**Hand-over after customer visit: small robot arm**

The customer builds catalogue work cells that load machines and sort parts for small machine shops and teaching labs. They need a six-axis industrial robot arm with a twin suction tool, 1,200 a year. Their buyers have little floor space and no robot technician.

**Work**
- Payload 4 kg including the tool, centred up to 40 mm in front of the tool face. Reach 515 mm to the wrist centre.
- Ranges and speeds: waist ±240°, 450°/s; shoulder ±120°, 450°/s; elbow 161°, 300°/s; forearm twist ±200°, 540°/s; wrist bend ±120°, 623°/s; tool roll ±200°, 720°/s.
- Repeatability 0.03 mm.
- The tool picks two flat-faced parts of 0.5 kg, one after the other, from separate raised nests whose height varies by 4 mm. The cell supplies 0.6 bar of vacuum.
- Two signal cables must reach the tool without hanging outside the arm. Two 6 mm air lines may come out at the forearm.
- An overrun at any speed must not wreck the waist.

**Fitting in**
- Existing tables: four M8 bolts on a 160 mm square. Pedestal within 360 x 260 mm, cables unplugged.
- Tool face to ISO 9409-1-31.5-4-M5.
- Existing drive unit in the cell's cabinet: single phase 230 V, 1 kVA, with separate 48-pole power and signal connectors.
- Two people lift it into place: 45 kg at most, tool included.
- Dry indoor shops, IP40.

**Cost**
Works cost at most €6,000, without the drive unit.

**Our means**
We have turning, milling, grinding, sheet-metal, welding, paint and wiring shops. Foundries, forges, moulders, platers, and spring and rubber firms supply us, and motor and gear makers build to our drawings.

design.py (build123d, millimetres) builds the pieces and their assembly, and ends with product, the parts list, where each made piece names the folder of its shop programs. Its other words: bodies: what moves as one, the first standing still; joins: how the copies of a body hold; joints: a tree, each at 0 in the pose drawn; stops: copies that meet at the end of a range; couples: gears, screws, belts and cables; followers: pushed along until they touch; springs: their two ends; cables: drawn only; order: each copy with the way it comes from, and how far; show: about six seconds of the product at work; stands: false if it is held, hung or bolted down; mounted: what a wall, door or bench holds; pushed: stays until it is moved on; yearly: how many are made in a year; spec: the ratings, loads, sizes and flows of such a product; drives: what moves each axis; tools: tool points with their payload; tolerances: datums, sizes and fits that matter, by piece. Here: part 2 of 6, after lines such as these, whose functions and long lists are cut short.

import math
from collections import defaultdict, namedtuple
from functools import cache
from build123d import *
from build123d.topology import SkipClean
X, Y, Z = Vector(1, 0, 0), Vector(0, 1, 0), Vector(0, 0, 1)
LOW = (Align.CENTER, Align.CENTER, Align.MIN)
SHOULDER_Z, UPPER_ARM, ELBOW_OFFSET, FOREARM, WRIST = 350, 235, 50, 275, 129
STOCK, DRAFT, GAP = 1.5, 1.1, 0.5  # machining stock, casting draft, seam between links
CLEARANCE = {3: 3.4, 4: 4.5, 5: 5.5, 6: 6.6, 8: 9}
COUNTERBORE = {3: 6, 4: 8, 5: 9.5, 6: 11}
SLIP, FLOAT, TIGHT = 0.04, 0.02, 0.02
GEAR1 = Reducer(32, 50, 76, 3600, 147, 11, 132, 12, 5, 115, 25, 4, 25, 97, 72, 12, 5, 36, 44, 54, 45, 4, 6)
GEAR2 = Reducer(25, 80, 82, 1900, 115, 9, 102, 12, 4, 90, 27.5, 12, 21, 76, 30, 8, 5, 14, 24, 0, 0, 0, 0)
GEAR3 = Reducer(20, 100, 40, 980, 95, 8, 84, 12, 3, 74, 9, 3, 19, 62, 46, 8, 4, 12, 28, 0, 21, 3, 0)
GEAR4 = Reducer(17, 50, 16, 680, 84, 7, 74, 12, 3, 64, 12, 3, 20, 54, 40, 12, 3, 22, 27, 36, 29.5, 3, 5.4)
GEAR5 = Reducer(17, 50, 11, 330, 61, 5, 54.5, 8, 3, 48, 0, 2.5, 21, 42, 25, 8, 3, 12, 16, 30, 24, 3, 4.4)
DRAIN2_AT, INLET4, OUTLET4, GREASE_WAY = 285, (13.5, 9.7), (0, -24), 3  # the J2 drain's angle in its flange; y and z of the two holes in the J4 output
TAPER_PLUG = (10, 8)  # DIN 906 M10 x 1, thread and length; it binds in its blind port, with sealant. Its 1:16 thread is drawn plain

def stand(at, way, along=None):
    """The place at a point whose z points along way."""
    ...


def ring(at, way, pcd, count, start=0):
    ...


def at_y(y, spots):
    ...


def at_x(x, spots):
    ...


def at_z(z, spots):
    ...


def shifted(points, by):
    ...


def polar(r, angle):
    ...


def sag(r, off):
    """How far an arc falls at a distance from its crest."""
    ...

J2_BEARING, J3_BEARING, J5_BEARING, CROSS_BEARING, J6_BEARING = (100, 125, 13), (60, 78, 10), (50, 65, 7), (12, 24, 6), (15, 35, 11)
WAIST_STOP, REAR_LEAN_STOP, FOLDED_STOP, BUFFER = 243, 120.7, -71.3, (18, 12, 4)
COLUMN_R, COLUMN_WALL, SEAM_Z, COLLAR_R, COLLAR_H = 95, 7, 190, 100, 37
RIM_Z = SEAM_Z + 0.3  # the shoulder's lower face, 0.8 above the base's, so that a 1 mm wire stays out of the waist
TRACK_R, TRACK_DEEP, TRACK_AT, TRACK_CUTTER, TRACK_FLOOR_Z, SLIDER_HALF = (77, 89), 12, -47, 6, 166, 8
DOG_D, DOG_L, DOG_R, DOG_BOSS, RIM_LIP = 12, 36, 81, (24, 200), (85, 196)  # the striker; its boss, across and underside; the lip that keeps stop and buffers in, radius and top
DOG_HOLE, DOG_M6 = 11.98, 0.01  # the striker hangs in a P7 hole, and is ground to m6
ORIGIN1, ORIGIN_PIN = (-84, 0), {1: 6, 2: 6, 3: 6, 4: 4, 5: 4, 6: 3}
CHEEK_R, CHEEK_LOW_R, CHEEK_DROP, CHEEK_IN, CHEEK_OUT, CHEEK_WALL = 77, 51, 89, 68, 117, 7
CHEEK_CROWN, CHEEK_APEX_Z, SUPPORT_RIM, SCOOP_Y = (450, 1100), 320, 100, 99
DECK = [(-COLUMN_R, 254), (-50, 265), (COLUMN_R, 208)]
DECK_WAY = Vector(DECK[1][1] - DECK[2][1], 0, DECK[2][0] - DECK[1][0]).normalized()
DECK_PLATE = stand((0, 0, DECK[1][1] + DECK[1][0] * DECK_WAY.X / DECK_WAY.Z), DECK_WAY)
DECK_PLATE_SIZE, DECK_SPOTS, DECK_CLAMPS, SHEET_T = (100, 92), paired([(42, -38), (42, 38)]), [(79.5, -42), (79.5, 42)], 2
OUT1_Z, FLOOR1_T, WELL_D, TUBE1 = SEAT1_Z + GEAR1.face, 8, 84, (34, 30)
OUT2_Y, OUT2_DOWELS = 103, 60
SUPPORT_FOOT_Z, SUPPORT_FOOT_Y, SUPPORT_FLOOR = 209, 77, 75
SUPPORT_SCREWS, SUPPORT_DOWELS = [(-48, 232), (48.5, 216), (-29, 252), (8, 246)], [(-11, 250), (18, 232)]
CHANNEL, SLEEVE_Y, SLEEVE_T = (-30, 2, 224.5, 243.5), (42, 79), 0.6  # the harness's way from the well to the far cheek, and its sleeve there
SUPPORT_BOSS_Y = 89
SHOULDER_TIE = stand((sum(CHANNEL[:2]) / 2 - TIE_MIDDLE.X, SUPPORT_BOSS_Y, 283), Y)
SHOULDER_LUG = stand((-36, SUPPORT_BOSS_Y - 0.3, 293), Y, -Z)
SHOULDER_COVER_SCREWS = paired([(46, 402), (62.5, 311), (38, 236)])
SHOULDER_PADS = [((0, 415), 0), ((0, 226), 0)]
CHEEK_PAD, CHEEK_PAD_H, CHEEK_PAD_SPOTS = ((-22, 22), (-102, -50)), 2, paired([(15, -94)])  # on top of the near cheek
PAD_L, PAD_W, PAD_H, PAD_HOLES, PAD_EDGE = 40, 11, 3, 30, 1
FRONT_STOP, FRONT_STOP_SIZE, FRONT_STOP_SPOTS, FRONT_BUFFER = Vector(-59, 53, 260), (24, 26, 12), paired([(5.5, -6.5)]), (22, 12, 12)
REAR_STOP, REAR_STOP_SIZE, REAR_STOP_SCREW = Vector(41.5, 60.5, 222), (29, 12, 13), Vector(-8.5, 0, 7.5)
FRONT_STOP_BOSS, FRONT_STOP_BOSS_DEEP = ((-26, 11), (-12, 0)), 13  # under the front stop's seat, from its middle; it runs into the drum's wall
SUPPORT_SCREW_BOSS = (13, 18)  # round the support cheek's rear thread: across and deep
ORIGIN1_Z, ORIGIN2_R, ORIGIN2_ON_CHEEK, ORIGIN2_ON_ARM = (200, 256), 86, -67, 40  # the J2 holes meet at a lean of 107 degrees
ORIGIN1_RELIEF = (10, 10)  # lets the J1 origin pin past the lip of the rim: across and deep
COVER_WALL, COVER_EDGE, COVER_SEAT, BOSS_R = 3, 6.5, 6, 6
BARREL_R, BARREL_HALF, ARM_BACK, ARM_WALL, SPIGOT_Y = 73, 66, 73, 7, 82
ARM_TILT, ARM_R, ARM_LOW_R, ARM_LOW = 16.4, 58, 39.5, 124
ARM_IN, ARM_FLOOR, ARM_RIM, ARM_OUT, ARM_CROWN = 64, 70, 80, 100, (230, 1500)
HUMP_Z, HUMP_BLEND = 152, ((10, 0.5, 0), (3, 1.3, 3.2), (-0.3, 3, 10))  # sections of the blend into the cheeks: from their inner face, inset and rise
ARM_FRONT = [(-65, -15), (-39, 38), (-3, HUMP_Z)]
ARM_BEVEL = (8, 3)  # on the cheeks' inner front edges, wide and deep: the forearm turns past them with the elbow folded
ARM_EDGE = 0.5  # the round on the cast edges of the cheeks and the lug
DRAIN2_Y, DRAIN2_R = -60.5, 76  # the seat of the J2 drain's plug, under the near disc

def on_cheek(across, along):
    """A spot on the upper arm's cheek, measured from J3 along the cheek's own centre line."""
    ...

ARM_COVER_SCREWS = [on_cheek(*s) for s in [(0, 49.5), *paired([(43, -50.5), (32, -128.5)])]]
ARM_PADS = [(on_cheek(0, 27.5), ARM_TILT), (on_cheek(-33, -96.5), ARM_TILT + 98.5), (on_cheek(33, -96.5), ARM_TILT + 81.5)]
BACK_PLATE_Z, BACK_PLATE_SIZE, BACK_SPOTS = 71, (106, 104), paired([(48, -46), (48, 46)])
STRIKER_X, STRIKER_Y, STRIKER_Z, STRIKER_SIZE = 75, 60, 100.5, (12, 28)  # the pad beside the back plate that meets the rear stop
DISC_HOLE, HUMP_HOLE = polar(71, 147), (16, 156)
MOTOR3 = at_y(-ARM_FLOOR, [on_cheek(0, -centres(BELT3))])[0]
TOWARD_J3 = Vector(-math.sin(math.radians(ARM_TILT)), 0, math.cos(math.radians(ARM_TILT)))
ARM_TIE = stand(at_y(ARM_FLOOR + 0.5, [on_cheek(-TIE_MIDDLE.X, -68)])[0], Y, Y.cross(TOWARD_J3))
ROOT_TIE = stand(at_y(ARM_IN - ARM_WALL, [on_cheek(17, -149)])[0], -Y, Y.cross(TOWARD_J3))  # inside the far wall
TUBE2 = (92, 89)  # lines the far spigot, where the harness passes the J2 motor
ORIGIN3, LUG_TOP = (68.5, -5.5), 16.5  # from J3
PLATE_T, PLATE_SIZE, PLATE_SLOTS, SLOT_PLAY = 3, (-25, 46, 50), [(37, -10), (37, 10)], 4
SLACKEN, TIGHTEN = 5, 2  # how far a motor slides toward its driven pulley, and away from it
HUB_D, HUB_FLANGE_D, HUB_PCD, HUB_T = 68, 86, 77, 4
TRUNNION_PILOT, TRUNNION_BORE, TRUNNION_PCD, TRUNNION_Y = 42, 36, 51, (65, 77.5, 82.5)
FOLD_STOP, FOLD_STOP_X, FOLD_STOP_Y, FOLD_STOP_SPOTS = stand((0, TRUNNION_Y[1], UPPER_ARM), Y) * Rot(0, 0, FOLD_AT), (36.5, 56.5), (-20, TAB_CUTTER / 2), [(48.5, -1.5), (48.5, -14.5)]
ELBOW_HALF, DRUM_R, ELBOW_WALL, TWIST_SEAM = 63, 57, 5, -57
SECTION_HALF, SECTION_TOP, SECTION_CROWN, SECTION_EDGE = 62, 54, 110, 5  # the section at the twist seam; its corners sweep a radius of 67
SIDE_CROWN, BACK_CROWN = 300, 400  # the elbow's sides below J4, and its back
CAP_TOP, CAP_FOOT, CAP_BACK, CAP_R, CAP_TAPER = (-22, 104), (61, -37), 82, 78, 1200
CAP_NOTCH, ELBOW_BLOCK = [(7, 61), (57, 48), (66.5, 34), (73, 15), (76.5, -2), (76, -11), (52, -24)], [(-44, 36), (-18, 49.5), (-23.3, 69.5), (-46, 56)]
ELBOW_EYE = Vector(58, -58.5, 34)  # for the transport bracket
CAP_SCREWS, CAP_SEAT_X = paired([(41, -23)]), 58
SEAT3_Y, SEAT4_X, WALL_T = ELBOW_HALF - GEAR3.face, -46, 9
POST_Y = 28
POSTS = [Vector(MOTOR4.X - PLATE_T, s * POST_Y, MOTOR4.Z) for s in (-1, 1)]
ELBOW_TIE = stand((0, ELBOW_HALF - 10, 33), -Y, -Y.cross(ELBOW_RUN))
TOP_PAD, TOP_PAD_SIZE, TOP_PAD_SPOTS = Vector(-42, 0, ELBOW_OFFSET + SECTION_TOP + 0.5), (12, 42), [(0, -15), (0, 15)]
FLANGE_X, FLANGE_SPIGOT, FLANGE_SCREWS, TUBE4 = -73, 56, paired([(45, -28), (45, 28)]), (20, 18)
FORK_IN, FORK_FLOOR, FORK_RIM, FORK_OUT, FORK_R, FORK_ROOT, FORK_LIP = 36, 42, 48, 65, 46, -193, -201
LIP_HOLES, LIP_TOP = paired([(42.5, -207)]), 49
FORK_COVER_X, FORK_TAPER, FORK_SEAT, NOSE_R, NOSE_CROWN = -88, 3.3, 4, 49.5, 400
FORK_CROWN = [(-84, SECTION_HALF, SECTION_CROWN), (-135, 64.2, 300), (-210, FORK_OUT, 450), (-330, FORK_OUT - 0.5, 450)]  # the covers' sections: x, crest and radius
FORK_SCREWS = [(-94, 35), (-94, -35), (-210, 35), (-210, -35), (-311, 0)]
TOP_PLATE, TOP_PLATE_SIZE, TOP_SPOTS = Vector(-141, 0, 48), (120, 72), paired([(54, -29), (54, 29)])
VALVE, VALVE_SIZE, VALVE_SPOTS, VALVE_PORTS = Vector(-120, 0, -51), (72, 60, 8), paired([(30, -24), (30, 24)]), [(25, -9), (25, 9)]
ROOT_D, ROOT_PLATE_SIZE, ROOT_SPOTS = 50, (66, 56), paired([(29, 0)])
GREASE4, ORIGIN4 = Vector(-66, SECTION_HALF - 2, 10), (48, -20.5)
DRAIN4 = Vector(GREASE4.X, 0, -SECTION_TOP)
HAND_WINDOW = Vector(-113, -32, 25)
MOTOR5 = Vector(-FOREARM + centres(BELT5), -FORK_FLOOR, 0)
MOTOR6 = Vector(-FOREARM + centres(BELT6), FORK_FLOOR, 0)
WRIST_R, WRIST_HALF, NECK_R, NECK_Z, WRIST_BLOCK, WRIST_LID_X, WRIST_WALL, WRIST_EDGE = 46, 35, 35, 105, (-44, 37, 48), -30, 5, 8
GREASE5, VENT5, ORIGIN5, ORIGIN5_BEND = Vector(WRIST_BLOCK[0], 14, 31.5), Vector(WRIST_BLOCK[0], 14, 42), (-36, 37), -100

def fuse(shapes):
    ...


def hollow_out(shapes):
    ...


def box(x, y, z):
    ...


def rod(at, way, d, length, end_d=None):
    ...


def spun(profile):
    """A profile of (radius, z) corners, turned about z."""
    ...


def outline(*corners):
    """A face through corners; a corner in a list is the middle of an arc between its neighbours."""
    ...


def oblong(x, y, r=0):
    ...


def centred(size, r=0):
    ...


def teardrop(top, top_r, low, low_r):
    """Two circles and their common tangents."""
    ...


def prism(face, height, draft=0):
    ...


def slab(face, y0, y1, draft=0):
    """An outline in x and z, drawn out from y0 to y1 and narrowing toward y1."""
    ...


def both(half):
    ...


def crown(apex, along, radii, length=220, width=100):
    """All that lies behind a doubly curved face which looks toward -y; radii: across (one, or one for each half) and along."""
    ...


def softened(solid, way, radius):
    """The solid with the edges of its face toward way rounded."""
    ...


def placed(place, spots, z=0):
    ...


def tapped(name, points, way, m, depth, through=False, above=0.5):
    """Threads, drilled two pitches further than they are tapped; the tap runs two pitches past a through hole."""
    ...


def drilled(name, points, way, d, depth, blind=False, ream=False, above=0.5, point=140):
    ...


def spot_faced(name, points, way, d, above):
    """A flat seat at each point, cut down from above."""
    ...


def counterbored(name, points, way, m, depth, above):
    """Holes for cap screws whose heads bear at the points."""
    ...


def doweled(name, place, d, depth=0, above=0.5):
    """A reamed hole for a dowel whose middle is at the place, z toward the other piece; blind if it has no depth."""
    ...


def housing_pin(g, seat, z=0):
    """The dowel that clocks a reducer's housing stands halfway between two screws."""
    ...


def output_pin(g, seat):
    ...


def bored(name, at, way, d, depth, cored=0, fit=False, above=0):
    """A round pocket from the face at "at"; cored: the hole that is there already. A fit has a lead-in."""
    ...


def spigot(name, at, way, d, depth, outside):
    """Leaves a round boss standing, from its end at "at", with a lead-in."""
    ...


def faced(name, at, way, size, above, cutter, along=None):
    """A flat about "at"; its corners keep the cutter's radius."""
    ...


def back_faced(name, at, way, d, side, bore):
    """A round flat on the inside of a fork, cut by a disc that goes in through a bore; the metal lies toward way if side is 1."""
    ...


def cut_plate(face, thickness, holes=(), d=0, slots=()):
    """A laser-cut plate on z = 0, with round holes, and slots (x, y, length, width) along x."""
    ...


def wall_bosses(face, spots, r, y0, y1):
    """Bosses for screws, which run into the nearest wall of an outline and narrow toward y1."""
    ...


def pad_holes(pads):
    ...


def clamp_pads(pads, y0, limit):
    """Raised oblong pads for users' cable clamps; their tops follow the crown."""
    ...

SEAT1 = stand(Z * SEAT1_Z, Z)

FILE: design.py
# ---------------------------------------------------------------- shoulder
def cheek_outline(inset=0):
    return teardrop((0, SHOULDER_Z), CHEEK_R - inset, (0, SHOULDER_Z - CHEEK_DROP), CHEEK_LOW_R - inset)


def cheek_crown(inset=0):
    return crown((0, inset - CHEEK_OUT, CHEEK_APEX_Z), Z, CHEEK_CROWN)


def under_deck(inset=0):
    front, ridge, back = (Vector(x, z - inset) for x, z in DECK)
    front, back = ridge + (front - ridge) * 1.1, ridge + (back - ridge) * 1.1
    return slab(outline((front.X, 150), (back.X, 150), back, ridge, front), 100, -100)


# Where the heels of the upper arm's cheeks pass when it leans far back
HEELS = [(Pos(0, 0, SHOULDER_Z) * Rot(0, lean, 0) * Pos(at_y(0, [on_cheek(0, -ARM_LOW)])[0])).position for lean in (121, 112)]
SCOOP_D = 2 * ARM_LOW_R + 5
ORIGIN2 = at_y(-CHEEK_OUT + 2, [polar(ORIGIN2_R, ORIGIN2_ON_CHEEK)])[0] + Z * SHOULDER_Z


@cache
def shoulder_skin():
    with BuildPart() as skin:
        half = stand((0, 0, 0), X) * prism(oblong((-110, 110), (SEAM_Z - STOCK - 1.8, 300)), COLUMN_R + 1, DRAFT)
        drum = rod((0, 0, SEAM_Z - 5), Z, 2 * COLUMN_R, 95) & (half + half.mirror(Plane.YZ))
        body = drum & under_deck()
        fuse(body.fillet(3, [e for e in body.edges() if e.geom_type == GeomType.ELLIPSE and e.center().Z > DECK[2][1]]))
        cheek = softened(slab(cheek_outline(), -CHEEK_IN, -CHEEK_OUT - 5) & cheek_crown(), -Y, COVER_EDGE)
        fuse(cheek - [rod(p - Y * 60, -Y, SCOOP_D, SCOOP_Y - 60) for p in HEELS])
        fuse(clamp_pads(SHOULDER_PADS, -CHEEK_OUT + 12, cheek_crown(-PAD_H)))
        fuse(Pos(0, 0, SHOULDER_Z + CHEEK_R - 5) * prism(oblong(*CHEEK_PAD, 7), 8, 15) & rod((0, -CHEEK_IN, SHOULDER_Z), -Y, 2 * (CHEEK_R + CHEEK_PAD_H), 50))
        fuse(slab(outline((-62, 246), (-45, 240), (-45, 284), (-60, 284), (-62, 268)), -CHEEK_IN - 0.5, -CHEEK_IN - 28, 2))  # lug for the transport bracket
        fuse(slab(outline((25, 213), (48, 215), [53, 222], (48, 229), (25, 234)), -65, -96, 2))
        fuse(drum & slab(outline((-50, 205), (36, 205), (36, 235), (-4, 259), (-50, 262)), 52, 100))  # buttress for the support cheek
        hollow_out(box((-100, 100), (CHEEK_IN + STOCK, 100), (SUPPORT_FOOT_Z + 1, 300)))
    return skin.part


@cache
def shoulder_room():
    with BuildPart() as room:
        inside, lip, lip_top = COLUMN_R - COLUMN_WALL, RIM_LIP[0] - STOCK, RIM_LIP[1]
        fuse(spun([(0, SEAM_Z - 30), (lip, SEAM_Z - 30), (lip, lip_top), (inside, lip_top + 2), (inside, 280), (0, 280)]) & under_deck(8))
        hollow_out(rod((0, 0, OUT1_Z - 2 * STOCK), Z, GEAR1.out_d + 7, 80))  # hub on the reducer's output
        hollow_out([box((-75, 100), (CHEEK_IN - 22, 100), (OUT1_Z + 1, 300)), box((-75, 100), (CHEEK_IN - 7, 100), (SUPPORT_FOOT_Z - 4.5, 300))])
        hollow_out(box((-100, 0), (-4, 4), (OUT1_Z + 4, 300)))  # rib
        hollow_out(Pos(0, 0, ORIGIN1_Z[0]) * prism(oblong((-100, ORIGIN1[0] + 6.5), (-6.5, 6.5), 6), 70))  # boss for the origin pin
        hollow_out(Rot(0, 0, TRACK_AT + 180) * Pos(DOG_R, 0, DOG_BOSS[1]) * prism(oblong((-DOG_BOSS[0] / 2 + 2, DOG_BOSS[0]), (-DOG_BOSS[0] / 2, DOG_BOSS[0] / 2), 8), 70))  # boss for the striker
        hollow_out(Pos(FRONT_STOP - Z * FRONT_STOP_BOSS_DEEP) * prism(oblong(*FRONT_STOP_BOSS, 4), FRONT_STOP_BOSS_DEEP))  # boss for the front stop's screws
        hollow_out(rod(at_y(CHEEK_IN, SUPPORT_SCREWS)[1], -Y, *SUPPORT_SCREW_BOSS))  # boss for the support cheek's rear screw
        fuse(rod((0, 0, OUT1_Z - 6), Z, TUBE1[0] - 4, 30))
        fuse(rod((0, 0, OUT1_Z + FLOOR1_T + 1), Z, WELL_D, 70))
        fuse(slab(oblong(CHANNEL[:2], CHANNEL[2:], 6), 20, 95))
        pocket = slab(cheek_outline(CHEEK_WALL), -CHEEK_IN - CHEEK_WALL, -CHEEK_OUT) & cheek_crown(CHEEK_WALL)
        fuse(pocket - rod(HEELS[0], -Y, SCOOP_D + 2 * CHEEK_WALL, 130) - rod((0, -OUT2_Y + 3.5, SHOULDER_Z), -Y, GEAR2.out_d + 10, 30) - box((-80, 80), (-130, 0), (200, 238)) - rod(ORIGIN2, Y, 14, 50))
        fuse(rod((0, 0, 225), Z, 2 * (COLUMN_R - COLUMN_WALL), 25) & box((-36, 28), (-100, -CHEEK_IN - CHEEK_WALL), (200, 260)))  # joins the two hollows
        fuse(rod((0, -SPIGOT_Y, SHOULDER_Z), Y, GEAR2.od + 13, 45))
    return room.part


OUT1_SCREWS = ring((0, 0, OUT1_Z + FLOOR1_T), Z, GEAR1.out_pcd, GEAR1.out_holes)
OUT2_SCREWS = ring((0, -OUT2_Y - 7, SHOULDER_Z), -Y, GEAR2.out_pcd, GEAR2.out_holes)
OUT2_PINS = ring((0, -OUT2_Y, SHOULDER_Z), Y, OUT2_DOWELS, 2)  # they bear on the flanks of their slots, as the small ring of screws alone would slip at the peak torque
DOG = Vector(*polar(DOG_R, TRACK_AT + 180), SEAM_Z + 2 * GAP)  # the striker's lower end


def make_shoulder():
    with BuildPart() as shoulder:
        fuse(shoulder_skin())
        hollow_out(shoulder_room())
        faced("waist seam", (0, 0, RIM_Z), -Z, (2 * COLUMN_R + 30, 2 * COLUMN_R + 30), 4, 50)
        bored("lip of the rim", (0, 0, RIM_Z), -Z, 2 * RIM_LIP[0], RIM_LIP[1] + 2 - RIM_Z, cored=2 * (RIM_LIP[0] - STOCK))
        bored("room for the reducer's screws", Z * DOG_BOSS[1], -Z, GEAR1.pcd + 13, 5, cored=GEAR1.pcd + 8, above=1)
        bored("hub face", (0, 0, OUT1_Z - STOCK), -Z, GEAR1.out_d + 12, 0.01, cored=TUBE1[0] - 4, above=3)
        bored("seat on the J1 output", (0, 0, OUT1_Z - STOCK), -Z, GEAR1.out_d + SLIP, STOCK, cored=TUBE1[0] - 4, fit=True)
        doweled("dowel in the J1 output", output_pin(GEAR1, SEAT1), GEAR1.out_screw, FLOOR1_T + 2)
        bored("cable tube", (0, 0, OUT1_Z), -Z, TUBE1[0], FLOOR1_T + 2, cored=TUBE1[0] - 4)
        bored("relief for the origin pin", (*ORIGIN1, RIM_Z), -Z, *ORIGIN1_RELIEF)
        drilled("J1 output screws", shifted(OUT1_SCREWS, -Z * FLOOR1_T), -Z, CLEARANCE[5], FLOOR1_T + 2)
        mouth = Vector(DOG.X, DOG.Y, DOG_BOSS[1] + 0.5)
        spot_faced("striker's seat", [mouth], -Z, DOG_D + 2, mouth.Z - SEAM_Z)
        drilled("striker", [mouth], -Z, DOG_HOLE, DOG.Z + DOG_L + 1 - mouth.Z, blind=True, ream=True)
        bored("floor of the well", (0, 0, OUT1_Z + FLOOR1_T + 1.5), Z, WELL_D - 1, 1.5, cored=TUBE1[0])
        faced("front stop seat", FRONT_STOP + Y * 3, Z, (FRONT_STOP_SIZE[0] + 1, FRONT_STOP_SIZE[1] + 7), 8, 10)
        tapped("front stop", shifted(at_z(0, FRONT_STOP_SPOTS), FRONT_STOP), Z, 4, 8)
        faced("rear stop seat", REAR_STOP + Vector(3, 1.5), Z, (REAR_STOP_SIZE[0] + 6, REAR_STOP_SIZE[1] + 11), 20, 8)  # its front wall takes the blow
        tapped("rear stop", [REAR_STOP + X * REAR_STOP_SCREW.X], Z, 5, 10, through=True)
        drilled("origin hole", at_z(ORIGIN1_Z[1], [ORIGIN1]), Z, ORIGIN_PIN[1], ORIGIN1_Z[1] - ORIGIN1_Z[0] + 1, ream=True, above=3)
        tapped("origin hole's plug", at_z(ORIGIN1_Z[1], [ORIGIN1]), Z, 8, 10, above=3)
        tapped("cable clamps", placed(DECK_PLATE, DECK_CLAMPS), DECK_WAY, 4, 7.5, through=True)
        tapped("cable clamps", at_z(SHOULDER_Z + CHEEK_R, CHEEK_PAD_SPOTS), Z, 4, 9.5, through=True, above=2)
        tapped("deck plate", placed(DECK_PLATE, DECK_SPOTS), DECK_WAY, 4, 7.5, through=True)
        faced("support cheek face", (0, CHEEK_IN, SUPPORT_FOOT_Z + 29.5), Y, (160, 60), 28, 20)
        tapped("support cheek", at_y(CHEEK_IN, SUPPORT_SCREWS), Y, 6, 12.5)
        drilled("dowels", at_y(CHEEK_IN, SUPPORT_DOWELS), Y, 6, 10, blind=True, ream=True)
        bored("seat on the J2 output", (0, -OUT2_Y + STOCK, SHOULDER_Z), Y, GEAR2.out_d + 12, 0.01, above=3)
        bored("seat on the J2 output", (0, -OUT2_Y + STOCK, SHOULDER_Z), Y, GEAR2.out_d + SLIP, STOCK, fit=True)
        drilled("dowels in the J2 output", OUT2_PINS, Y, 6, 8.5, blind=True, ream=True, above=2)
        drilled("way to the grease nipple", [(0, -CHEEK_OUT, SHOULDER_Z)], -Y, 18, CHEEK_OUT - OUT2_Y + 1)
        counterbored("J2 output screws", OUT2_SCREWS, -Y, 5, 8, 8)
        tapped("clamp pads", at_y(-CHEEK_OUT + 2, pad_holes(SHOULDER_PADS)), -Y, 4, 12, through=True, above=2)
        drilled("origin hole", [ORIGIN2], -Y, ORIGIN_PIN[2], CHEEK_OUT - CHEEK_IN - 1, ream=True, above=2)
        tapped("transport bracket", [(46, -96, 222)], -Y, 5, 7)
        tapped("transport bracket", [(-62, -77, 254), (-62, -89, 254)], -X, 5, 7, above=2)
    return shoulder.part


@cache
def support_cheek_skin():
    back, pocket = CHEEK_IN - STOCK, cheek_outline(5.5)
    with BuildPart() as skin:
        fuse(slab(cheek_outline(-0.5), back, SUPPORT_RIM + STOCK, DRAFT))
        fuse(slab(outline((-60, SUPPORT_FOOT_Z), (56, SUPPORT_FOOT_Z), (56, 226), (30, 240), (-60, 280)), back, SUPPORT_FOOT_Y + 1, 5))
        fuse(slab(outline((-62, 246), (-45, 240), (-45, 284), (-60.5, 284), (-62, 268)), back, SUPPORT_RIM - 4, 2))  # lug for the transport bracket
        room = slab(pocket, SUPPORT_RIM + STOCK + 1, SUPPORT_FLOOR + 3, 2) - [rod(p + Y * 60, Y, SCOOP_D + 11, 50, SCOOP_D + 8) for p in HEELS]
        room -= wall_bosses(cheek_outline(), SHOULDER_COVER_SCREWS, BOSS_R + 0.5, SUPPORT_FLOOR - 3, SUPPORT_RIM + 7)
        hollow_out(room - rod((0, 70, SHOULDER_Z), Y, 2 * CHEEK_R - 8, SUPPORT_BOSS_Y - 70, 2 * CHEEK_R - 10))
        hollow_out(rod((0, 60, SHOULDER_Z), Y, J2_BEARING[1] - 11, 40, J2_BEARING[1] - 8))
    return skin.part


def make_support_cheek():
    with BuildPart() as cheek:
        fuse(support_cheek_skin())
        faced("joint face", (0, CHEEK_IN, 318), -Y, (190, 260), 3, 50)
        bored("bearing seat", (0, CHEEK_IN, SHOULDER_Z), -Y, J2_BEARING[1] + FLOAT, SPIGOT_Y + GAP - CHEEK_IN, cored=J2_BEARING[1] - 11, fit=True)
        for heel in HEELS:
            bored("room for the upper arm", heel + Y * CHEEK_IN, -Y, SCOOP_D, SCOOP_Y - CHEEK_IN - 2, cored=50)
        faced("harness window", (sum(CHANNEL[:2]) / 2, SUPPORT_FLOOR + 5, sum(CHANNEL[2:]) / 2 + 0.5), -Y, (CHANNEL[1] - CHANNEL[0], CHANNEL[3] - CHANNEL[2] + 1), 13, 12)
        drilled("dowels", at_y(CHEEK_IN, SUPPORT_DOWELS), -Y, 6 + SLIP / 2, 12, ream=True)
        drilled("fixing screws", at_y(CHEEK_IN, SUPPORT_SCREWS), -Y, CLEARANCE[6], 12)
        faced("rim", (0, SUPPORT_RIM, 318), Y, (190, 260), 3, 50)
        spot_faced("fixing screws", at_y(SUPPORT_FOOT_Y, SUPPORT_SCREWS), Y, COUNTERBORE[6], 24)
        tapped("cover", at_y(SUPPORT_RIM, SHOULDER_COVER_SCREWS), Y, 4, 8.5)
        faced("bare seat for the earth lug", SHOULDER_LUG.position - Z * 4, Y, (12, 22), 2, 10)
        tapped("harness tie and earth lug", [SHOULDER_TIE.position], Y, 4, 7.5)
        tapped("harness tie and earth lug", [SHOULDER_LUG.position], Y, 4, 7.5)
        tapped("transport bracket", [(-62, 77, 254), (-62, 89, 254)], -X, 5, 7, above=2)
    return cheek.part


def cover_skin(face, rim, top, pads=()):
    """A crowned cover that looks toward -y, with stock on its rim."""
    body = softened(slab(face, -rim + STOCK, -rim - 30, 2) & top(0), -Y, COVER_EDGE)
    return body + clamp_pads(pads, -rim - 7, top(-PAD_H)) if pads else body


def cover_room(face, rim, top, screws):
    room = softened(slab(face, -rim + STOCK + 1, -rim - 30, 2) & top(COVER_WALL), -Y, COVER_EDGE - COVER_WALL + 0.5)
    return room - wall_bosses(face, screws, BOSS_R + 0.3, -rim - 30, -rim + 4)


@cache
def shoulder_cover_skin():
    return cover_skin(cheek_outline(), SUPPORT_RIM, cheek_crown, [(spot, a) for spot, a in SHOULDER_PADS]).mirror(Plane.XZ)


@cache
def shoulder_cover_room():
    return cover_room(cheek_outline(COVER_WALL), SUPPORT_RIM, cheek_crown, SHOULDER_COVER_SCREWS).mirror(Plane.XZ)


def make_shoulder_cover():
    with BuildPart() as cover:
        fuse(shoulder_cover_skin())
        hollow_out(shoulder_cover_room())
        faced("rim", (0, SUPPORT_RIM, 318), -Y, (190, 260), 3, 50)
        counterbored("fixing screws", at_y(SUPPORT_RIM + COVER_SEAT, SHOULDER_COVER_SCREWS), Y, 4, COVER_SEAT + 1, 12)
        tapped("clamp pads", at_y(CHEEK_OUT - 1, pad_holes(SHOULDER_PADS)), Y, 4, 10, through=True, above=1)
    return cover.part


def make_deck_plate():
    with BuildPart() as plate:
        cut_plate(centred(DECK_PLATE_SIZE, 3), SHEET_T, DECK_SPOTS, CLEARANCE[4])
    return plate.part


def make_front_stop():
    high = FRONT_STOP_SIZE[2]
    with BuildPart() as stop:
        cut_plate(centred(FRONT_STOP_SIZE, 6), high)
        counterbored("fixing screws", at_z(high - 4.5, FRONT_STOP_SPOTS), Z, 4, high - 4, 5)
    return stop.part


def rubber_block(size):
    with BuildPart() as block:
        with BuildSketch():
            RectangleRounded(*size[:2], 2)
        extrude(amount=size[2])
    return block.part


def make_front_buffer():
    return rubber_block(FRONT_BUFFER)


def make_stop_buffer():
    return rubber_block(BUFFER)


# The rear stop's slope, which lies square to the blow of the upper arm's pad
REAR_SLOPE = Pos(Z * SHOULDER_Z - REAR_STOP) * Rot(0, REAR_LEAN_STOP, 0) * stand((STRIKER_X + BUFFER[2], REAR_STOP.Y, STRIKER_Z), -X, Z)


def make_rear_stop():
    with BuildPart() as stop:
        Box(*REAR_STOP_SIZE, align=LOW)
        counterbored("fixing screw", [REAR_STOP_SCREW], Z, 5, REAR_STOP_SCREW.Z + 0.5, 6)
        faced("slope", REAR_SLOPE.position, Plane(REAR_SLOPE).z_dir, (40, 26), 10, 12, Plane(REAR_SLOPE).x_dir)
    return stop.part


# ---------------------------------------------------------------- upper arm
def arm_outline(inset=0):
    return teardrop((0, UPPER_ARM), ARM_R - inset, on_cheek(0, -ARM_LOW), ARM_LOW_R - inset)


def arm_crown(inset=0):
    return crown((0, inset - ARM_OUT, UPPER_ARM), TOWARD_J3, ARM_CROWN)

def arm_profile(inset=0):
    """The body between the cheeks: the barrel round J2, a hollow front, and the hump over the J3 motor."""
    (ax, az), (bx, bz), (cx, cz) = ARM_FRONT
    r, back, k = BARREL_R - inset, ARM_BACK + STOCK - inset, 1 - inset / BARREL_R
    face = outline((back, 0), (back, HUMP_Z - inset), (cx + inset, HUMP_Z - inset), [bx + inset, bz - 0.3 * inset], (ax * k, az * k), [12 * k, -r])
    for corner, radius in (((back, HUMP_Z), 36), ((cx, HUMP_Z), 48), ((ax, az), 50)):
        face = face.fillet_2d(radius - inset, [face.vertices().sort_by_distance(corner)[0]])
    return face


@cache
def upper_arm_skin():
    disc = stand((0, 0, 0), -Y) * spun([(0, 38), (48, 38), (CHEEK_R - 3, 51), (CHEEK_R, 55), (CHEEK_R, BARREL_HALF), (0, BARREL_HALF)])
    body = softened(slab(arm_profile(), 0, -ARM_IN - 0.5), -Y, 4)
    pocket = slab(arm_outline(4.5), -ARM_RIM - STOCK - 1, -ARM_FLOOR - 1, 2) - wall_bosses(arm_outline(), ARM_COVER_SCREWS, 5.5, -ARM_FLOOR + 1, -ARM_RIM - 5)
    wide, deep = ARM_BEVEL
    edge = Pos(Z * UPPER_ARM) * Rot(0, -ARM_TILT - math.degrees(math.asin((ARM_R - ARM_LOW_R) / ARM_LOW)), 0) * Pos(-ARM_R, -ARM_IN, -ARM_LOW / 2)
    bevel = edge * prism(outline((-wide, -2 * deep), (2 * wide, deep), (-wide, deep)), ARM_LOW)
    cheek = softened(slab(arm_outline(-0.2), -ARM_IN, -ARM_RIM - STOCK, DRAFT), Y, ARM_EDGE) - pocket - bevel
    stock = rod((0, -ARM_IN - 1, UPPER_ARM), Y, 2 * ARM_R - 1, 1 + STOCK, 2 * ARM_R - 1.5) - bevel  # on the faces that the elbow turns between
    root = rod(at_y(8 - ARM_IN, [on_cheek(0, -ARM_LOW)])[0], -Y, 2 * ARM_LOW_R - 8, 10)
    flare = [(stand((0, inside - ARM_IN, rise), -Y) * arm_profile(inset)).outer_wire() for inside, inset, rise in HUMP_BLEND]
    blend = Solid.make_loft(flare) & slab(arm_outline(1), 0, -ARM_IN - 1)
    with BuildPart() as skin:
        fuse(both(body + disc + root + cheek + blend))
        fuse(rod((0, -60, 0), -Y, GEAR2.od + 8, SPIGOT_Y + STOCK - 60, GEAR2.od + 6))
        fuse(rod((0, 60, 0), Y, J2_BEARING[0] + 6, SPIGOT_Y + STOCK - 60, J2_BEARING[0] + 4))
        fuse(rod((0, ARM_FLOOR, UPPER_ARM), Y, J3_BEARING[1] + 12, 6, J3_BEARING[1] + 11))  # boss for the support bearing
        fuse([stock, stock.mirror(Plane.XZ)])
        fuse(FOLD_STOP * Pos(0, 0, ARM_FLOOR - TRUNNION_Y[1]) * prism(oblong((FOLD_STOP_X[0] + 5, FOLD_STOP_X[1] + 6), (FOLD_STOP_Y[0] - 8, FOLD_STOP_Y[1] + 4), 3), TRUNNION_Y[1] + 2 - ARM_FLOOR, 2))
        face = oblong((STRIKER_Y - STRIKER_SIZE[0] / 2 + 0.5, ARM_IN + 2), (STRIKER_Z - STRIKER_SIZE[1] / 2, STRIKER_Z + STRIKER_SIZE[1] / 2), 3)
        pad = stand(X * (ARM_BACK - 4), X) * prism(face, STRIKER_X + STOCK - ARM_BACK + 4)  # meets the rear stop; its bevel outlasts the stock
        fuse(pad.chamfer(STOCK + ARM_EDGE, None, pad.faces().sort_by(Axis.X)[-1].edges()))
        lug = slab(outline((50, UPPER_ARM + LUG_TOP), (77, UPPER_ARM + LUG_TOP), [75.5, 226], (62, 198), (55, 198)), -ARM_IN, -ARM_RIM - 10, DRAFT)  # meets the elbow's stop
        fuse(lug.fillet(ARM_EDGE, lug.edges()) - slab(arm_outline(2), -60, -110) - slab(arm_outline(-1.5), -110, -ARM_RIM - 0.5, DRAFT))
    return skin.part


def motor_window(at, along, toward, slide=(0, 0)):
    """The way through a side wall for a 40 mm motor and its plugs, with room to slide."""
    x, y = ((min(s, 0) - 22.5, max(s, 0) + 22.5) for s in slide)
    return stand(at, toward, along) * prism(oblong((x[0], 29), y, 5), 45)


ORIGIN2_IN_ARM = at_y(-ARM_IN - 0.5, [polar(ORIGIN2_R, ORIGIN2_ON_ARM)])[0]
DRAIN2_WAY = at_y(0, [polar(1, DRAIN2_AT)])[0]
DRAIN2 = DRAIN2_WAY * DRAIN2_R + Y * DRAIN2_Y


@cache
def upper_arm_room():
    with BuildPart() as room:
        fuse(both(softened(slab(arm_profile(ARM_WALL), 0, -ARM_IN + ARM_WALL), -Y, 3)))
        fuse(rod((0, -115, 0), Y, GEAR2.body - 4, 230))
        fuse(rod((0, ARM_IN - ARM_WALL, 0), -Y, TUBE2[0] + 8, 8))  # round the cable tube's barb
        fuse(motor_window(MOTOR3 + Y * 20, -TOWARD_J3, -Y, (2 - SLACKEN, 0)))
        fuse(rod(at_y(50, [on_cheek(0, -ARM_LOW)])[0], Y, 50, 48))
        fuse(stand((55, 0, BACK_PLATE_Z), X) * prism(centred((84, 76), 10), 45))
        hollow_out(rod(ORIGIN2_IN_ARM, Y, 14, 15))  # closes the origin hole
        hollow_out(rod(DRAIN2 + Y, -DRAIN2_WAY, 11, DRAIN2_R - GEAR2.body / 2 + 1))  # round the drain's way
    return room.part


BACK_PLATE = stand((ARM_BACK, 0, BACK_PLATE_Z), X)
PLATE3 = stand(MOTOR3, -Y, TOWARD_J3)
J2_SCREWS = ring((0, -SPIGOT_Y, 0), -Y, GEAR2.pcd, GEAR2.holes)
HUB_SCREWS = ring((0, -ARM_FLOOR, UPPER_ARM), -Y, HUB_PCD, 8, 22.5)
SEAT2, HUB_PIN = stand(-Y * SPIGOT_Y, -Y), stand((0, -ARM_FLOOR, UPPER_ARM), -Y) * Pos(HUB_PCD / 2, 0)


def plate_seat(place, wall=8.5):
    """The milled seat and threads for a slotted motor plate."""
    way, along = Plane(place).z_dir, Plane(place).x_dir
    ends = (PLATE_SIZE[0] - TIGHTEN - 0.5, PLATE_SIZE[1] + SLACKEN + 0.5)
    faced("motor plate seat", (place * Pos(sum(ends) / 2, 0)).position, way, (ends[1] - ends[0], PLATE_SIZE[2] + 1), 2, 20, along)
    tapped("motor plate", placed(place, PLATE_SLOTS), way, 4, wall, through=True)


def make_upper_arm():
    with BuildPart() as arm:
        fuse(upper_arm_skin())
        hollow_out(upper_arm_room())
        for way in (-Y, Y):
            faced("cover rim", way * ARM_RIM + TOWARD_J3 * -50 + Z * UPPER_ARM, way, (240, 140), 2, 20, TOWARD_J3) if way == Y else rim_beside_lug()
            bored("spigot end", way * SPIGOT_Y, way, GEAR2.od + 12, 0.01, cored=GEAR2.body - 4, above=2)
            tapped("cover", at_y(way.Y * ARM_RIM, ARM_COVER_SCREWS), way, 4, 8.5)
        bored("reducer pilot", -Y * SPIGOT_Y, -Y, GEAR2.body + SLIP, GEAR2.depth + 2, cored=GEAR2.body - 4, fit=True)
        tapped("reducer", J2_SCREWS, -Y, GEAR2.screw, 8.5)
        doweled("reducer's dowel", housing_pin(GEAR2, SEAT2), GEAR2.screw)
        drilled("way from the J2 drain", [DRAIN2_WAY * GEAR2.pcd / 2 - Y * SPIGOT_Y], -Y, GREASE_WAY, SPIGOT_Y + DRAIN2_Y + 1.5, blind=True)
        faced("seat for the drain plug", DRAIN2 + DRAIN2_WAY * 6 + Y * 9, -Y, (12, 40), 16, 12, DRAIN2_WAY)
        tapped("drain plug", [DRAIN2], DRAIN2_WAY, 5, 8.5)
        drilled("way to the drain plug", [DRAIN2], DRAIN2_WAY, GREASE_WAY, DRAIN2_R - GEAR2.pcd / 2 + 0.5, blind=True)
        bored("hub seat", (0, -ARM_FLOOR - 1, UPPER_ARM), -Y, HUB_FLANGE_D + 1, 1)
        bored("hub pilot", (0, -ARM_FLOOR, UPPER_ARM), -Y, HUB_D, ARM_FLOOR - ARM_IN + STOCK + 0.5, fit=True)
        tapped("hub", HUB_SCREWS, -Y, 4, ARM_FLOOR - ARM_IN + 0.5, through=True)
        drilled("hub's dowel", [HUB_PIN.position], -Y, 4 + SLIP / 2, ARM_FLOOR - ARM_IN + 2, ream=True)
        back_faced("near cheek's inner face", (0, -ARM_IN, UPPER_ARM), -Y, 2 * ARM_R + 1, 1, HUB_D)
        plate_seat(PLATE3, 12)
        tapped("transport bracket", [(69, -ARM_RIM - 10, 243)], -Y, 4, 9)
        drilled("origin hole", shifted(at_y(-ARM_RIM - 10, [ORIGIN3]), Z * UPPER_ARM), -Y, ORIGIN_PIN[3], ARM_RIM + 10.5 - ARM_IN, ream=True)
        drilled("origin hole", [ORIGIN2_IN_ARM], -Y, ORIGIN_PIN[2], 9, blind=True, ream=True)
        drilled("hole in the far disc", at_y(BARREL_HALF, [DISC_HOLE]), Y, 4, 20)
        bored("seat for the cable tube", Y * SPIGOT_Y, Y, TUBE2[0], SPIGOT_Y - ARM_IN + ARM_WALL + 1, cored=GEAR2.body - 4)
        spigot("bearing seat", Y * SPIGOT_Y, Y, J2_BEARING[0] + 2 * TIGHT, J2_BEARING[2], J2_BEARING[0] + 34)
        bored("bearing seat", (0, ARM_FLOOR + 6, UPPER_ARM), Y, J3_BEARING[1] + FLOAT, ARM_FLOOR + 6.5 - ARM_IN + STOCK, fit=True)
        back_faced("far cheek's inner face", (0, ARM_IN, UPPER_ARM), Y, 2 * ARM_R + 1, 1, J3_BEARING[1])
        middle = (FOLD_STOP * Pos(sum(FOLD_STOP_X) / 2, sum(FOLD_STOP_Y) / 2 + 4)).position
        faced("elbow stop seat", middle, Y, (FOLD_STOP_X[1] - FOLD_STOP_X[0] + 8, FOLD_STOP_Y[1] - FOLD_STOP_Y[0] + 8), 3, 8, Plane(FOLD_STOP).x_dir)  # its end wall takes the blow
        tapped("elbow stop", placed(FOLD_STOP, FOLD_STOP_SPOTS), Y, 5, 8.5)
        spot_faced("seat for the harness tie", [ARM_TIE.position], Y, 21, 2)
        tapped("harness tie", [ARM_TIE.position], Y, 4, 7, through=True)
        tapped("clamp hole over the hump", at_y(ARM_FLOOR + 1, [HUMP_HOLE]), Y, 4, 7.5, through=True)
        tapped("inner tie", at_y(ARM_FLOOR + 1, [(ROOT_TIE.position.X, ROOT_TIE.position.Z)]), Y, 4, ARM_FLOOR + 1.5 - ROOT_TIE.position.Y, through=True)
        faced("striking pad", (STRIKER_X, STRIKER_Y, STRIKER_Z), X, (STRIKER_SIZE[0] + 4, STRIKER_SIZE[1] + 10), 3, 10)
        faced("back plate seat", BACK_PLATE.position, X, (BACK_PLATE_SIZE[0] + 2, BACK_PLATE_SIZE[1] + 2), 3, 10)
        tapped("back plate", placed(BACK_PLATE, BACK_SPOTS), X, 4, 7, through=True)
    return arm.part


def rim_beside_lug():
    """The near rim is milled in one flat, which spares the stop lug."""
    edge = ARM_TILT - math.degrees(math.asin((ARM_R - ARM_LOW_R) / ARM_LOW))
    along = Vector(-math.sin(math.radians(edge)), 0, math.cos(math.radians(edge)))
    back = Vector(along.Z, 0, -along.X)
    faced("cover rim", Vector(0, -ARM_RIM, UPPER_ARM) - along * 50 - back * 6, -Y, (240, 2 * ARM_R + 14), 11, 20, along)


def make_back_plate():
    with BuildPart() as plate:
        cut_plate(centred(BACK_PLATE_SIZE, 5), SHEET_T, BACK_SPOTS, CLEARANCE[4])
    return plate.part


@cache
def arm_cover_skin(side):
    skin = cover_skin(arm_outline(), ARM_RIM, arm_crown, ARM_PADS)
    return skin if side < 0 else skin.mirror(Plane.XZ)


@cache
def arm_cover_room(side):
    room = cover_room(arm_outline(COVER_WALL), ARM_RIM, arm_crown, ARM_COVER_SCREWS)
    return room if side < 0 else room.mirror(Plane.XZ)


def arm_cover(side):
    with BuildPart() as cover:
        fuse(arm_cover_skin(side))
        hollow_out(arm_cover_room(side))
        faced("rim", (8, side * ARM_RIM, 185), Y * -side, (170, 250), 3, 50)
        counterbored("fixing screws", at_y(side * (ARM_RIM + COVER_SEAT), ARM_COVER_SCREWS), Y * side, 4, COVER_SEAT + 1, 14)
        tapped("clamp pads", at_y(side * (ARM_OUT + PAD_H), pad_holes(ARM_PADS)), Y * side, 4, 14, through=True)
    return cover.part


def make_belt_side_cover():
    return arm_cover(-1)


def make_cable_side_cover():
    return arm_cover(1)


# ---------------------------------------------------------------- elbow
def elbow_body(inset):
    """Elbow and cap as one body: crowned over its top and back, and on both sides."""
    top, bottom, half = ELBOW_OFFSET + SECTION_TOP, ELBOW_OFFSET - SECTION_TOP, SECTION_HALF + 2
    front, lean, slope = SEAT4_X + WALL_T if inset else TWIST_SEAM - STOCK, math.sqrt(0.5), math.radians(DRAFT)
    crest = lambda x: top - (x - TWIST_SEAM) * math.tan(slope)
    cz = crest(CAP_BACK - CAP_R) - CAP_R
    wires = []
    for y in (-half, 0, half):
        drop, d = inset + sag(SECTION_CROWN, y), inset + sag(BACK_CROWN, y)
        r = CAP_R - drop
        cx = CAP_BACK - d - r
        profile = outline((front, crest(front) - drop), (cx + r * math.sin(slope), cz + r * math.cos(slope)), [cx + r * lean, cz + r * lean], (CAP_BACK - d, cz), (CAP_BACK - d, -14),
                          [CAP_BACK - 26 + (26 - d) * lean, -14 - (26 - d) * lean], (CAP_BACK - 26, d - 40), (-10, d - 40), (-35, bottom + drop), (front, bottom + drop))
        wires.append((stand((0, y, 0), -Y) * profile).outer_wire())
    side = crown((TWIST_SEAM, inset - SECTION_HALF, ELBOW_OFFSET), X, (SIDE_CROWN, SECTION_CROWN, CAP_TAPER), 170)
    return Solid.make_loft(wires) & side & side.mirror(Plane.XZ)


@cache
def elbow_outside(inset=0):
    body = elbow_body(inset)
    sides = [e for f in body.faces() if abs(f.normal_at().Y) > 0.9 for e in f.edges()]
    return body.fillet(SECTION_EDGE - inset, [e for e in sides if sides.count(e) == 1 and e.center().X > body.bounding_box().min.X + 0.5 and (e.center().Z > 20 or e.center().X > 40)])


def behind_seam(gap):
    """All that belongs to the cap, drawn back from the seam by gap."""
    run = Vector(CAP_FOOT) - Vector(CAP_TOP)
    a, b = Vector(CAP_TOP) - run * 0.3, Vector(CAP_FOOT) + run * 0.3
    region = slab(outline(*[(p.X + 1.2 * gap, p.Y) for p in (a, b)], (130, b.Y), (130, a.Y)), 100, -100)
    notch = outline((-10, 65 + gap), *[(x + gap, z + (gap if z > 0 else -gap)) for x, z in CAP_NOTCH], (20, -40))
    return region - slab(notch, -44, -105)


def drum(extra=0):
    return both(rod((0, 0, 0), -Y, 2 * (DRUM_R + 1 + extra), ELBOW_HALF + STOCK, 2 * (DRUM_R - 0.4 + extra)))


@cache
def elbow_skin():
    block = outline(*ELBOW_BLOCK)
    stop = softened(slab(block.fillet_2d(3, block.vertices().sort_by(Axis.Y)[2:]), -50, -ARM_RIM + 2, 3), -Y, 1) - rod((0, -ELBOW_HALF + 0.2, 0), -Y, 2 * ARM_R + 4.6, 20, 2 * ARM_R + 6)
    with BuildPart() as skin:
        fuse(elbow_outside() - behind_seam(0))
        fuse(drum())
        fuse(stop)
        fuse(slab(teardrop((ORIGIN3[0] - 17, ORIGIN3[1]), 14, ORIGIN3, 7), -47, 1.5 - ELBOW_HALF, 3))  # boss for the origin pin
        fuse(slab(teardrop((ELBOW_EYE.X - 14, ELBOW_EYE.Z - 8), 9, (ELBOW_EYE.X, ELBOW_EYE.Z), 6), -53, ELBOW_EYE.Y, 5))
        fuse(Pos(TOP_PAD - Z * 4) * prism(centred(TOP_PAD_SIZE, 3), 5, 5) & rod(TOP_PAD - X * 10 - Z * (SECTION_CROWN - 0.5), X, 2 * SECTION_CROWN, 20))  # pad for users' clamps
        fuse([rod(p, -X, 12, 24) for p in at_x(CAP_SEAT_X + 1, CAP_SCREWS)])
    return skin.part


@cache
def elbow_room():
    with BuildPart() as room:
        fuse(elbow_body(ELBOW_WALL))
        fuse(rod((0, -SEAT3_Y + WALL_T, 0), Y, 2 * (DRUM_R - ELBOW_WALL), SEAT3_Y - WALL_T + ELBOW_HALF - 10) - box((-70, SEAT4_X + WALL_T), (-70, 70), (-14, 70)))
        hollow_out(rod((0, -SEAT3_Y + WALL_T, 0), -Y, 2 * DRUM_R - 6, 40))  # wall for the J3 reducer
        hollow_out(rod((0, ELBOW_HALF - 10, 0), Y, 2 * DRUM_R - 6, 40))
        hollow_out([box((-50, POSTS[0].X - 2), (s * (POST_Y - 5.5), s * (POST_Y + 8)), (-7, 8)) for s in (-1, 1)])  # posts for the J4 motor
        hollow_out([rod(p + X * STOCK, -X, 11, 5) for p in POSTS])
        hollow_out([rod(p, -X, 12, 24) for p in at_x(CAP_SEAT_X + 1, CAP_SCREWS)])
        hollow_out([box((33, 56), (y, 1.6 * y), (z - 5, z + 5)) for y, z in CAP_SCREWS])
        fuse(rod((0, -95, 0), Y, GEAR3.body - 4, 95 - SEAT3_Y + WALL_T + 0.5))
        fuse(rod((0, -95, 0), Y, GEAR3.od - 2, 95 - SEAT3_Y - STOCK))
        fuse(rod((0, 95, 0), -Y, TRUNNION_PILOT - 4, 50))
        fuse(rod((-85, 0, ELBOW_OFFSET), X, GEAR4.body - 4, 55))
        fuse(rod((-85, 0, ELBOW_OFFSET), X, GEAR4.od - 2, 85 + SEAT4_X - STOCK))
    return room.part


J3_SCREWS = ring((0, -SEAT3_Y, 0), -Y, GEAR3.pcd, GEAR3.holes)
J4_SCREWS = ring((SEAT4_X, 0, ELBOW_OFFSET), -X, GEAR4.pcd, GEAR4.holes)
TRUNNION_SCREWS = ring((0, ELBOW_HALF, 0), Y, TRUNNION_PCD, 6)
SEAT3, SEAT4 = stand(-Y * SEAT3_Y, -Y), stand((SEAT4_X, 0, 0), -X)
TRUNNION_PIN = stand(Y * ELBOW_HALF, Y) * Rot(0, 0, 30) * Pos(TRUNNION_PCD / 2, 0)


def make_elbow():
    with BuildPart() as elbow:
        fuse(elbow_skin())
        hollow_out(elbow_room())
        bored("boss", -Y * ELBOW_HALF, -Y, 2 * DRUM_R + 3, 0.01, cored=GEAR3.od - 2, above=2)
        bored("J3 reducer seat", -Y * ELBOW_HALF, -Y, GEAR3.od + 2, GEAR3.face, cored=GEAR3.body - 4)
        bored("J3 reducer pilot", -Y * SEAT3_Y, -Y, GEAR3.body + SLIP, WALL_T + 0.5, cored=GEAR3.body - 4, fit=True)
        tapped("J3 reducer", J3_SCREWS, -Y, GEAR3.screw, WALL_T + 0.5, through=True)
        doweled("J3 reducer's dowel", housing_pin(GEAR3, SEAT3), GEAR3.screw)
        tapped("transport bracket", [ELBOW_EYE], -Y, 5, 9, through=True)
        drilled("origin hole", at_y(1.5 - ELBOW_HALF, [ORIGIN3]), -Y, ORIGIN_PIN[3], 9, blind=True, ream=True)
        bored("boss", Y * ELBOW_HALF, Y, 2 * DRUM_R + 3, 0.01, cored=TRUNNION_PILOT - 4, above=2)
        bored("trunnion pilot", Y * ELBOW_HALF, Y, TRUNNION_PILOT, 10.5, cored=TRUNNION_PILOT - 4, fit=True)
        tapped("trunnion", TRUNNION_SCREWS, Y, 4, 10.5, through=True)
        doweled("trunnion's dowel", TRUNNION_PIN, 4)
        tapped("harness tie", [ELBOW_TIE.position + Y * 10], Y, 4, 10.5, through=True)
        faced("twist seam", (TWIST_SEAM, 0, ELBOW_OFFSET), -X, (170, 150), 3, 50)
        bored("J4 reducer seat", (TWIST_SEAM, 0, ELBOW_OFFSET), -X, GEAR4.od + 2, SEAT4_X - TWIST_SEAM, cored=GEAR4.body - 4)
        bored("J4 reducer pilot", (SEAT4_X, 0, ELBOW_OFFSET), -X, GEAR4.body + SLIP, WALL_T + 0.5, cored=GEAR4.body - 4, fit=True)
        tapped("J4 reducer", J4_SCREWS, -X, GEAR4.screw, 7)
        doweled("J4 reducer's dowel", Pos(Z * ELBOW_OFFSET) * housing_pin(GEAR4, SEAT4), GEAR4.screw)
        drilled("J4 origin hole", shifted(at_x(TWIST_SEAM, [ORIGIN4]), Z * ELBOW_OFFSET), -X, ORIGIN_PIN[4], 6, blind=True, ream=True)
        tapped("clamp pad", shifted(at_z(0, TOP_PAD_SPOTS), TOP_PAD), Z, 3, 5.5)
        spot_faced("motor posts", POSTS, X, 13, 2)
        tapped("motor plate", POSTS, X, 4, 8.5)
        spot_faced("cap seats", at_x(CAP_SEAT_X, CAP_SCREWS), X, 13, 10)
        tapped("cap", at_x(CAP_SEAT_X, CAP_SCREWS), X, 4, 8.5)
    return elbow.part


@cache
def elbow_cap_room():
    bosses = [rod(p, X, 10, 30, 12.5) for p in at_x(CAP_SEAT_X - STOCK, CAP_SCREWS)]
    return elbow_outside(COVER_WALL) - bosses


@cache
def elbow_cap_cut():
    """What lies in front of the cap's edge."""
    reliefs = [stand((CAP_SEAT_X - 31.5, 0, 0), X) * prism(oblong(sorted((y - math.copysign(8, y), 2 * y)), (z - 8, z + 8), 7.9), 30, 2) for y, z in CAP_SCREWS]
    return box((-100, 125), (-98, 98), (-75, 140)) - (behind_seam(GAP) - drum(0.6) - reliefs)


def make_elbow_cap():
    with BuildPart() as cap:
        fuse(elbow_outside() - elbow_cap_cut())
        hollow_out(elbow_cap_room())
        spot_faced("seats", at_x(CAP_SEAT_X, CAP_SCREWS), -X, 14, 2)
        counterbored("fixing screws", at_x(CAP_SEAT_X + 6, CAP_SCREWS), X, 4, 7, 16)
    return cap.part


# ---------------------------------------------------------------- forearm
def barrel_section(top, radius, half=SECTION_HALF + 8):
    """Across y and z, with a crowned top and bottom."""
    z = top - sag(radius, half)
    return outline((half, -z), (half, z), [0, top], (-half, z), (-half, -z), [0, -top])


def twist_section():
    """The section at the twist seam, across y and z."""
    face = (barrel_section(SECTION_TOP, SECTION_CROWN) & Rot(0, 0, 90) * barrel_section(SECTION_HALF, SECTION_CROWN)).faces()[0]
    return face.fillet_2d(SECTION_EDGE, face.vertices())


@cache
def forearm_flange_skin():
    back = TWIST_SEAM - GAP + STOCK
    with BuildPart() as skin:
        fuse(stand((back, 0, 0), -X) * prism(twist_section(), back - FLANGE_X + STOCK, 1))
        fuse(rod((FLANGE_X, 0, 0), -X, FLANGE_SPIGOT + 4, 3.5, FLANGE_SPIGOT + 3))
    return skin.part


@cache
def forearm_flange_room():
    return rod((TWIST_SEAM + 3, 0, 0), -X, GEAR4.body, 8.5, GEAR4.body - 2)


OUT4_X = SEAT4_X - GEAR4.face
OUT4_TURN = 180 / GEAR4.out_holes  # puts two screws side by side, for the harness bracket
OUT4_SCREWS, OUT4 = ring((FLANGE_X - 2, 0, 0), -X, GEAR4.out_pcd, GEAR4.out_holes, OUT4_TURN), SEAT4 * Rot(0, 0, OUT4_TURN)


def make_forearm_flange():
    with BuildPart() as flange:
        fuse(forearm_flange_skin())
        hollow_out(forearm_flange_room())
        faced("twist seam", (TWIST_SEAM - GAP, 0, 0), X, (170, 146), 3, 50)
        bored("room for the reducer", (TWIST_SEAM - GAP, 0, 0), X, GEAR4.body + 3, TWIST_SEAM - GAP - OUT4_X - 1.5)
        bored("seat on the J4 output", (OUT4_X + 1.5, 0, 0), X, GEAR4.out_d + SLIP, 1.5, fit=True)
        bored("cable tube", (OUT4_X, 0, 0), X, TUBE4[0], 11.5)
        drilled("J4 output screws", shifted(OUT4_SCREWS, X * (OUT4_X - FLANGE_X + 2)), X, CLEARANCE[3], 11.5)
        doweled("dowel in the J4 output", output_pin(GEAR4, OUT4), GEAR4.out_screw)
        drilled("origin hole", at_x(TWIST_SEAM - GAP, [ORIGIN4]), X, ORIGIN_PIN[4], 17.5, ream=True)
        drilled("grease holes", at_x(OUT4_X, [INLET4, OUTLET4]), X, 2.5, 3.8, blind=True)
        counterbored("forearm screws", at_x(FLANGE_X + 9, FLANGE_SCREWS), X, 5, 11, 7)
        drilled("dowel", [(FLANGE_X + 15, 50, 0)], X, 5 + SLIP / 2, 17, ream=True, above=1)
        bored("spigot end", (FLANGE_X - 2, 0, 0), -X, FLANGE_SPIGOT + 8, 0.01, cored=TUBE4[0], above=2)
        spigot("pilot for the forearm", (FLANGE_X - 2, 0, 0), -X, FLANGE_SPIGOT - SLIP, 2, 160)
        bored("room for the tube's collar", (FLANGE_X - 2, 0, 0), -X, TUBE4[0] + 4.5, 1.5, cored=TUBE4[0])
        faced("recess round the grease port", GREASE4 - X * 4, Y, (20, 12), 3, 10)
        for name, port, way, hole in (("grease port", GREASE4, Y, INLET4), ("grease drain", DRAIN4, -Z, OUTLET4)):
            tapped(name, [port], way, TAPER_PLUG[0], TAPER_PLUG[1] + 3)
            start, end = port - way * 10 - X * 0.7, Vector(OUT4_X - 3.8, *hole)
            drilled("grease way", [start], (start - end).normalized(), GREASE_WAY, round((start - end).length + 1.5), blind=True, point=118)
    return flange.part


def fork_outline(inset=0, beyond=0):
    """The covers' outline, which may run on beyond their rear end."""
    r, x = FORK_R - inset, FORK_COVER_X - inset + beyond
    end = r - FORK_TAPER * (x + FOREARM) / (FORK_COVER_X + FOREARM)
    return outline((x, -end), (x, end), (-FOREARM, r), [-FOREARM - r, 0], (-FOREARM, -r))


def fork_crown(inset=0):
    """All that lies behind the near cover's face."""
    half = FORK_R + 6
    sections = [(x, crest - inset, crest - inset - sag(r, half)) for x, crest, r in FORK_CROWN]
    return Solid.make_loft([(Plane.YZ.offset(x) * outline((-edge, -half), [-crest, 0], (-edge, half), (-30, half), (-30, -half))).outer_wire() for x, crest, edge in sections])


@cache
def forearm_skin():
    back, root, nose = FLANGE_X + STOCK, barrel_section(SECTION_TOP, SECTION_CROWN), Plane.YZ.offset(-FOREARM) * barrel_section(NOSE_R, NOSE_CROWN)
    with BuildPart() as skin:
        fuse(Solid.make_loft([(Plane.YZ.offset(FORK_COVER_X - 2) * root).outer_wire(), nose.outer_wire()], True))
        fuse(Solid.revolve((nose & box((-340, 0), (-80, 80), (0, 60))).faces()[0], 180, Axis((-FOREARM, 0, 0), -Y)))
        fuse(stand((back + 5, 0, 0), -X) * prism(twist_section(), back + 7 - FORK_COVER_X) & both(slab(oblong((-340, back + 1.3), (-80, 80)), 0, -70, DRAFT)))
        for s in (-1, 1):
            hollow_out(slab(oblong((-340, FORK_COVER_X - STOCK + 0.4), (-65, 65)), s * 80, s * (FORK_RIM + STOCK), DRAFT))
            pocket = slab(fork_outline(4), s * (FORK_RIM + STOCK + 1), s * (FORK_FLOOR + 1), 2)
            hollow_out(pocket - wall_bosses(fork_outline(), FORK_SCREWS, 5.25, s * FORK_FLOOR, s * (FORK_RIM + 3)))
        fuse(both(slab(oblong((VALVE.X - VALVE_SIZE[0] / 2 - 1, VALVE.X + VALVE_SIZE[0] / 2 + 1), (VALVE.Z - 2, -30)), 0, -VALVE_SIZE[1] / 2 - 1, DRAFT)))
        y, x = LIP_HOLES[0]
        fuse(both(Pos(x, y, FORK_R - 2) * prism(oblong((-5, 5), (-4.5, 15), 4), LIP_TOP + STOCK - FORK_R + 2) & slab(oblong((x - 5, x + 5), (FORK_R - 4, LIP_TOP + 1)), 1 - FORK_IN, -FORK_RIM, 2)))  # bosses for users' clamps
        gap = slab(outline((FORK_ROOT + 6, -70), (FORK_ROOT, -46), (FORK_ROOT, 34), (FORK_LIP, 44), (FORK_LIP, 70), (-340, 70), (-340, -70)), FORK_IN + STOCK, -FORK_IN - STOCK)
        hollow_out(gap - [rod((-FOREARM, s * (FORK_IN - STOCK), 0), Y * s, 2 * WRIST_R, 4) for s in (-1, 1)])  # leaves stock on the faces that the wrist turns between
    return skin.part


@cache
def forearm_room():
    with BuildPart() as room:
        hollow = box((FORK_ROOT + 5, FLANGE_X - 10), (-FORK_FLOOR + 6, FORK_FLOOR - 6), (-44, TOP_PLATE.Z - 7))
        fuse(hollow.fillet(4, hollow.edges()))
        fuse(rod((FLANGE_X + 25, 0, 0), -X, FLANGE_SPIGOT - 4, 45))
        fuse(rod((FORK_ROOT + 10, 0, 0), -X, ROOT_D, 30))
        fuse(Pos(TOP_PLATE - Z * 15) * prism(centred((92, 48), 8), 40))
        fuse(Pos(VALVE - Z * 25) * prism(centred((VALVE_SIZE[0] - 8, VALVE_SIZE[1] - 24), 6), 40))
        fuse(motor_window(MOTOR5 + Y * 12, Z, -Y))
        fuse(motor_window(MOTOR6 - Y * 12, Z, Y, (0, 2 - SLACKEN)))
        fuse(stand(HAND_WINDOW, -Y) * prism(centred((26, 16), 7), 45))  # way for the hand cables
    return room.part


PLATE5, PLATE6 = stand(MOTOR5, -Y, -X), stand(MOTOR6, Y, -X)
J5_SCREWS = ring((-FOREARM, -FORK_FLOOR, 0), -Y, GEAR5.pcd, GEAR5.holes, 22.5)
ROOT_PLATE = stand((FORK_ROOT, 0, 0), -X)
SEAT5 = stand(-Y * (FORK_FLOOR + GEAR5.flange), Y)
HOUSING5 = Pos(-X * FOREARM) * SEAT5 * Rot(0, 0, 22.5)
PIN5 = housing_pin(GEAR5, HOUSING5, GEAR5.flange) * Rot(180, 0, 0)
ORIGIN5_IN_FORK = stand((Pos(-FOREARM, FORK_FLOOR + 1, 0) * Rot(0, ORIGIN5_BEND - 90, 0) * Pos(at_y(0, [ORIGIN5])[0])).position, Y)
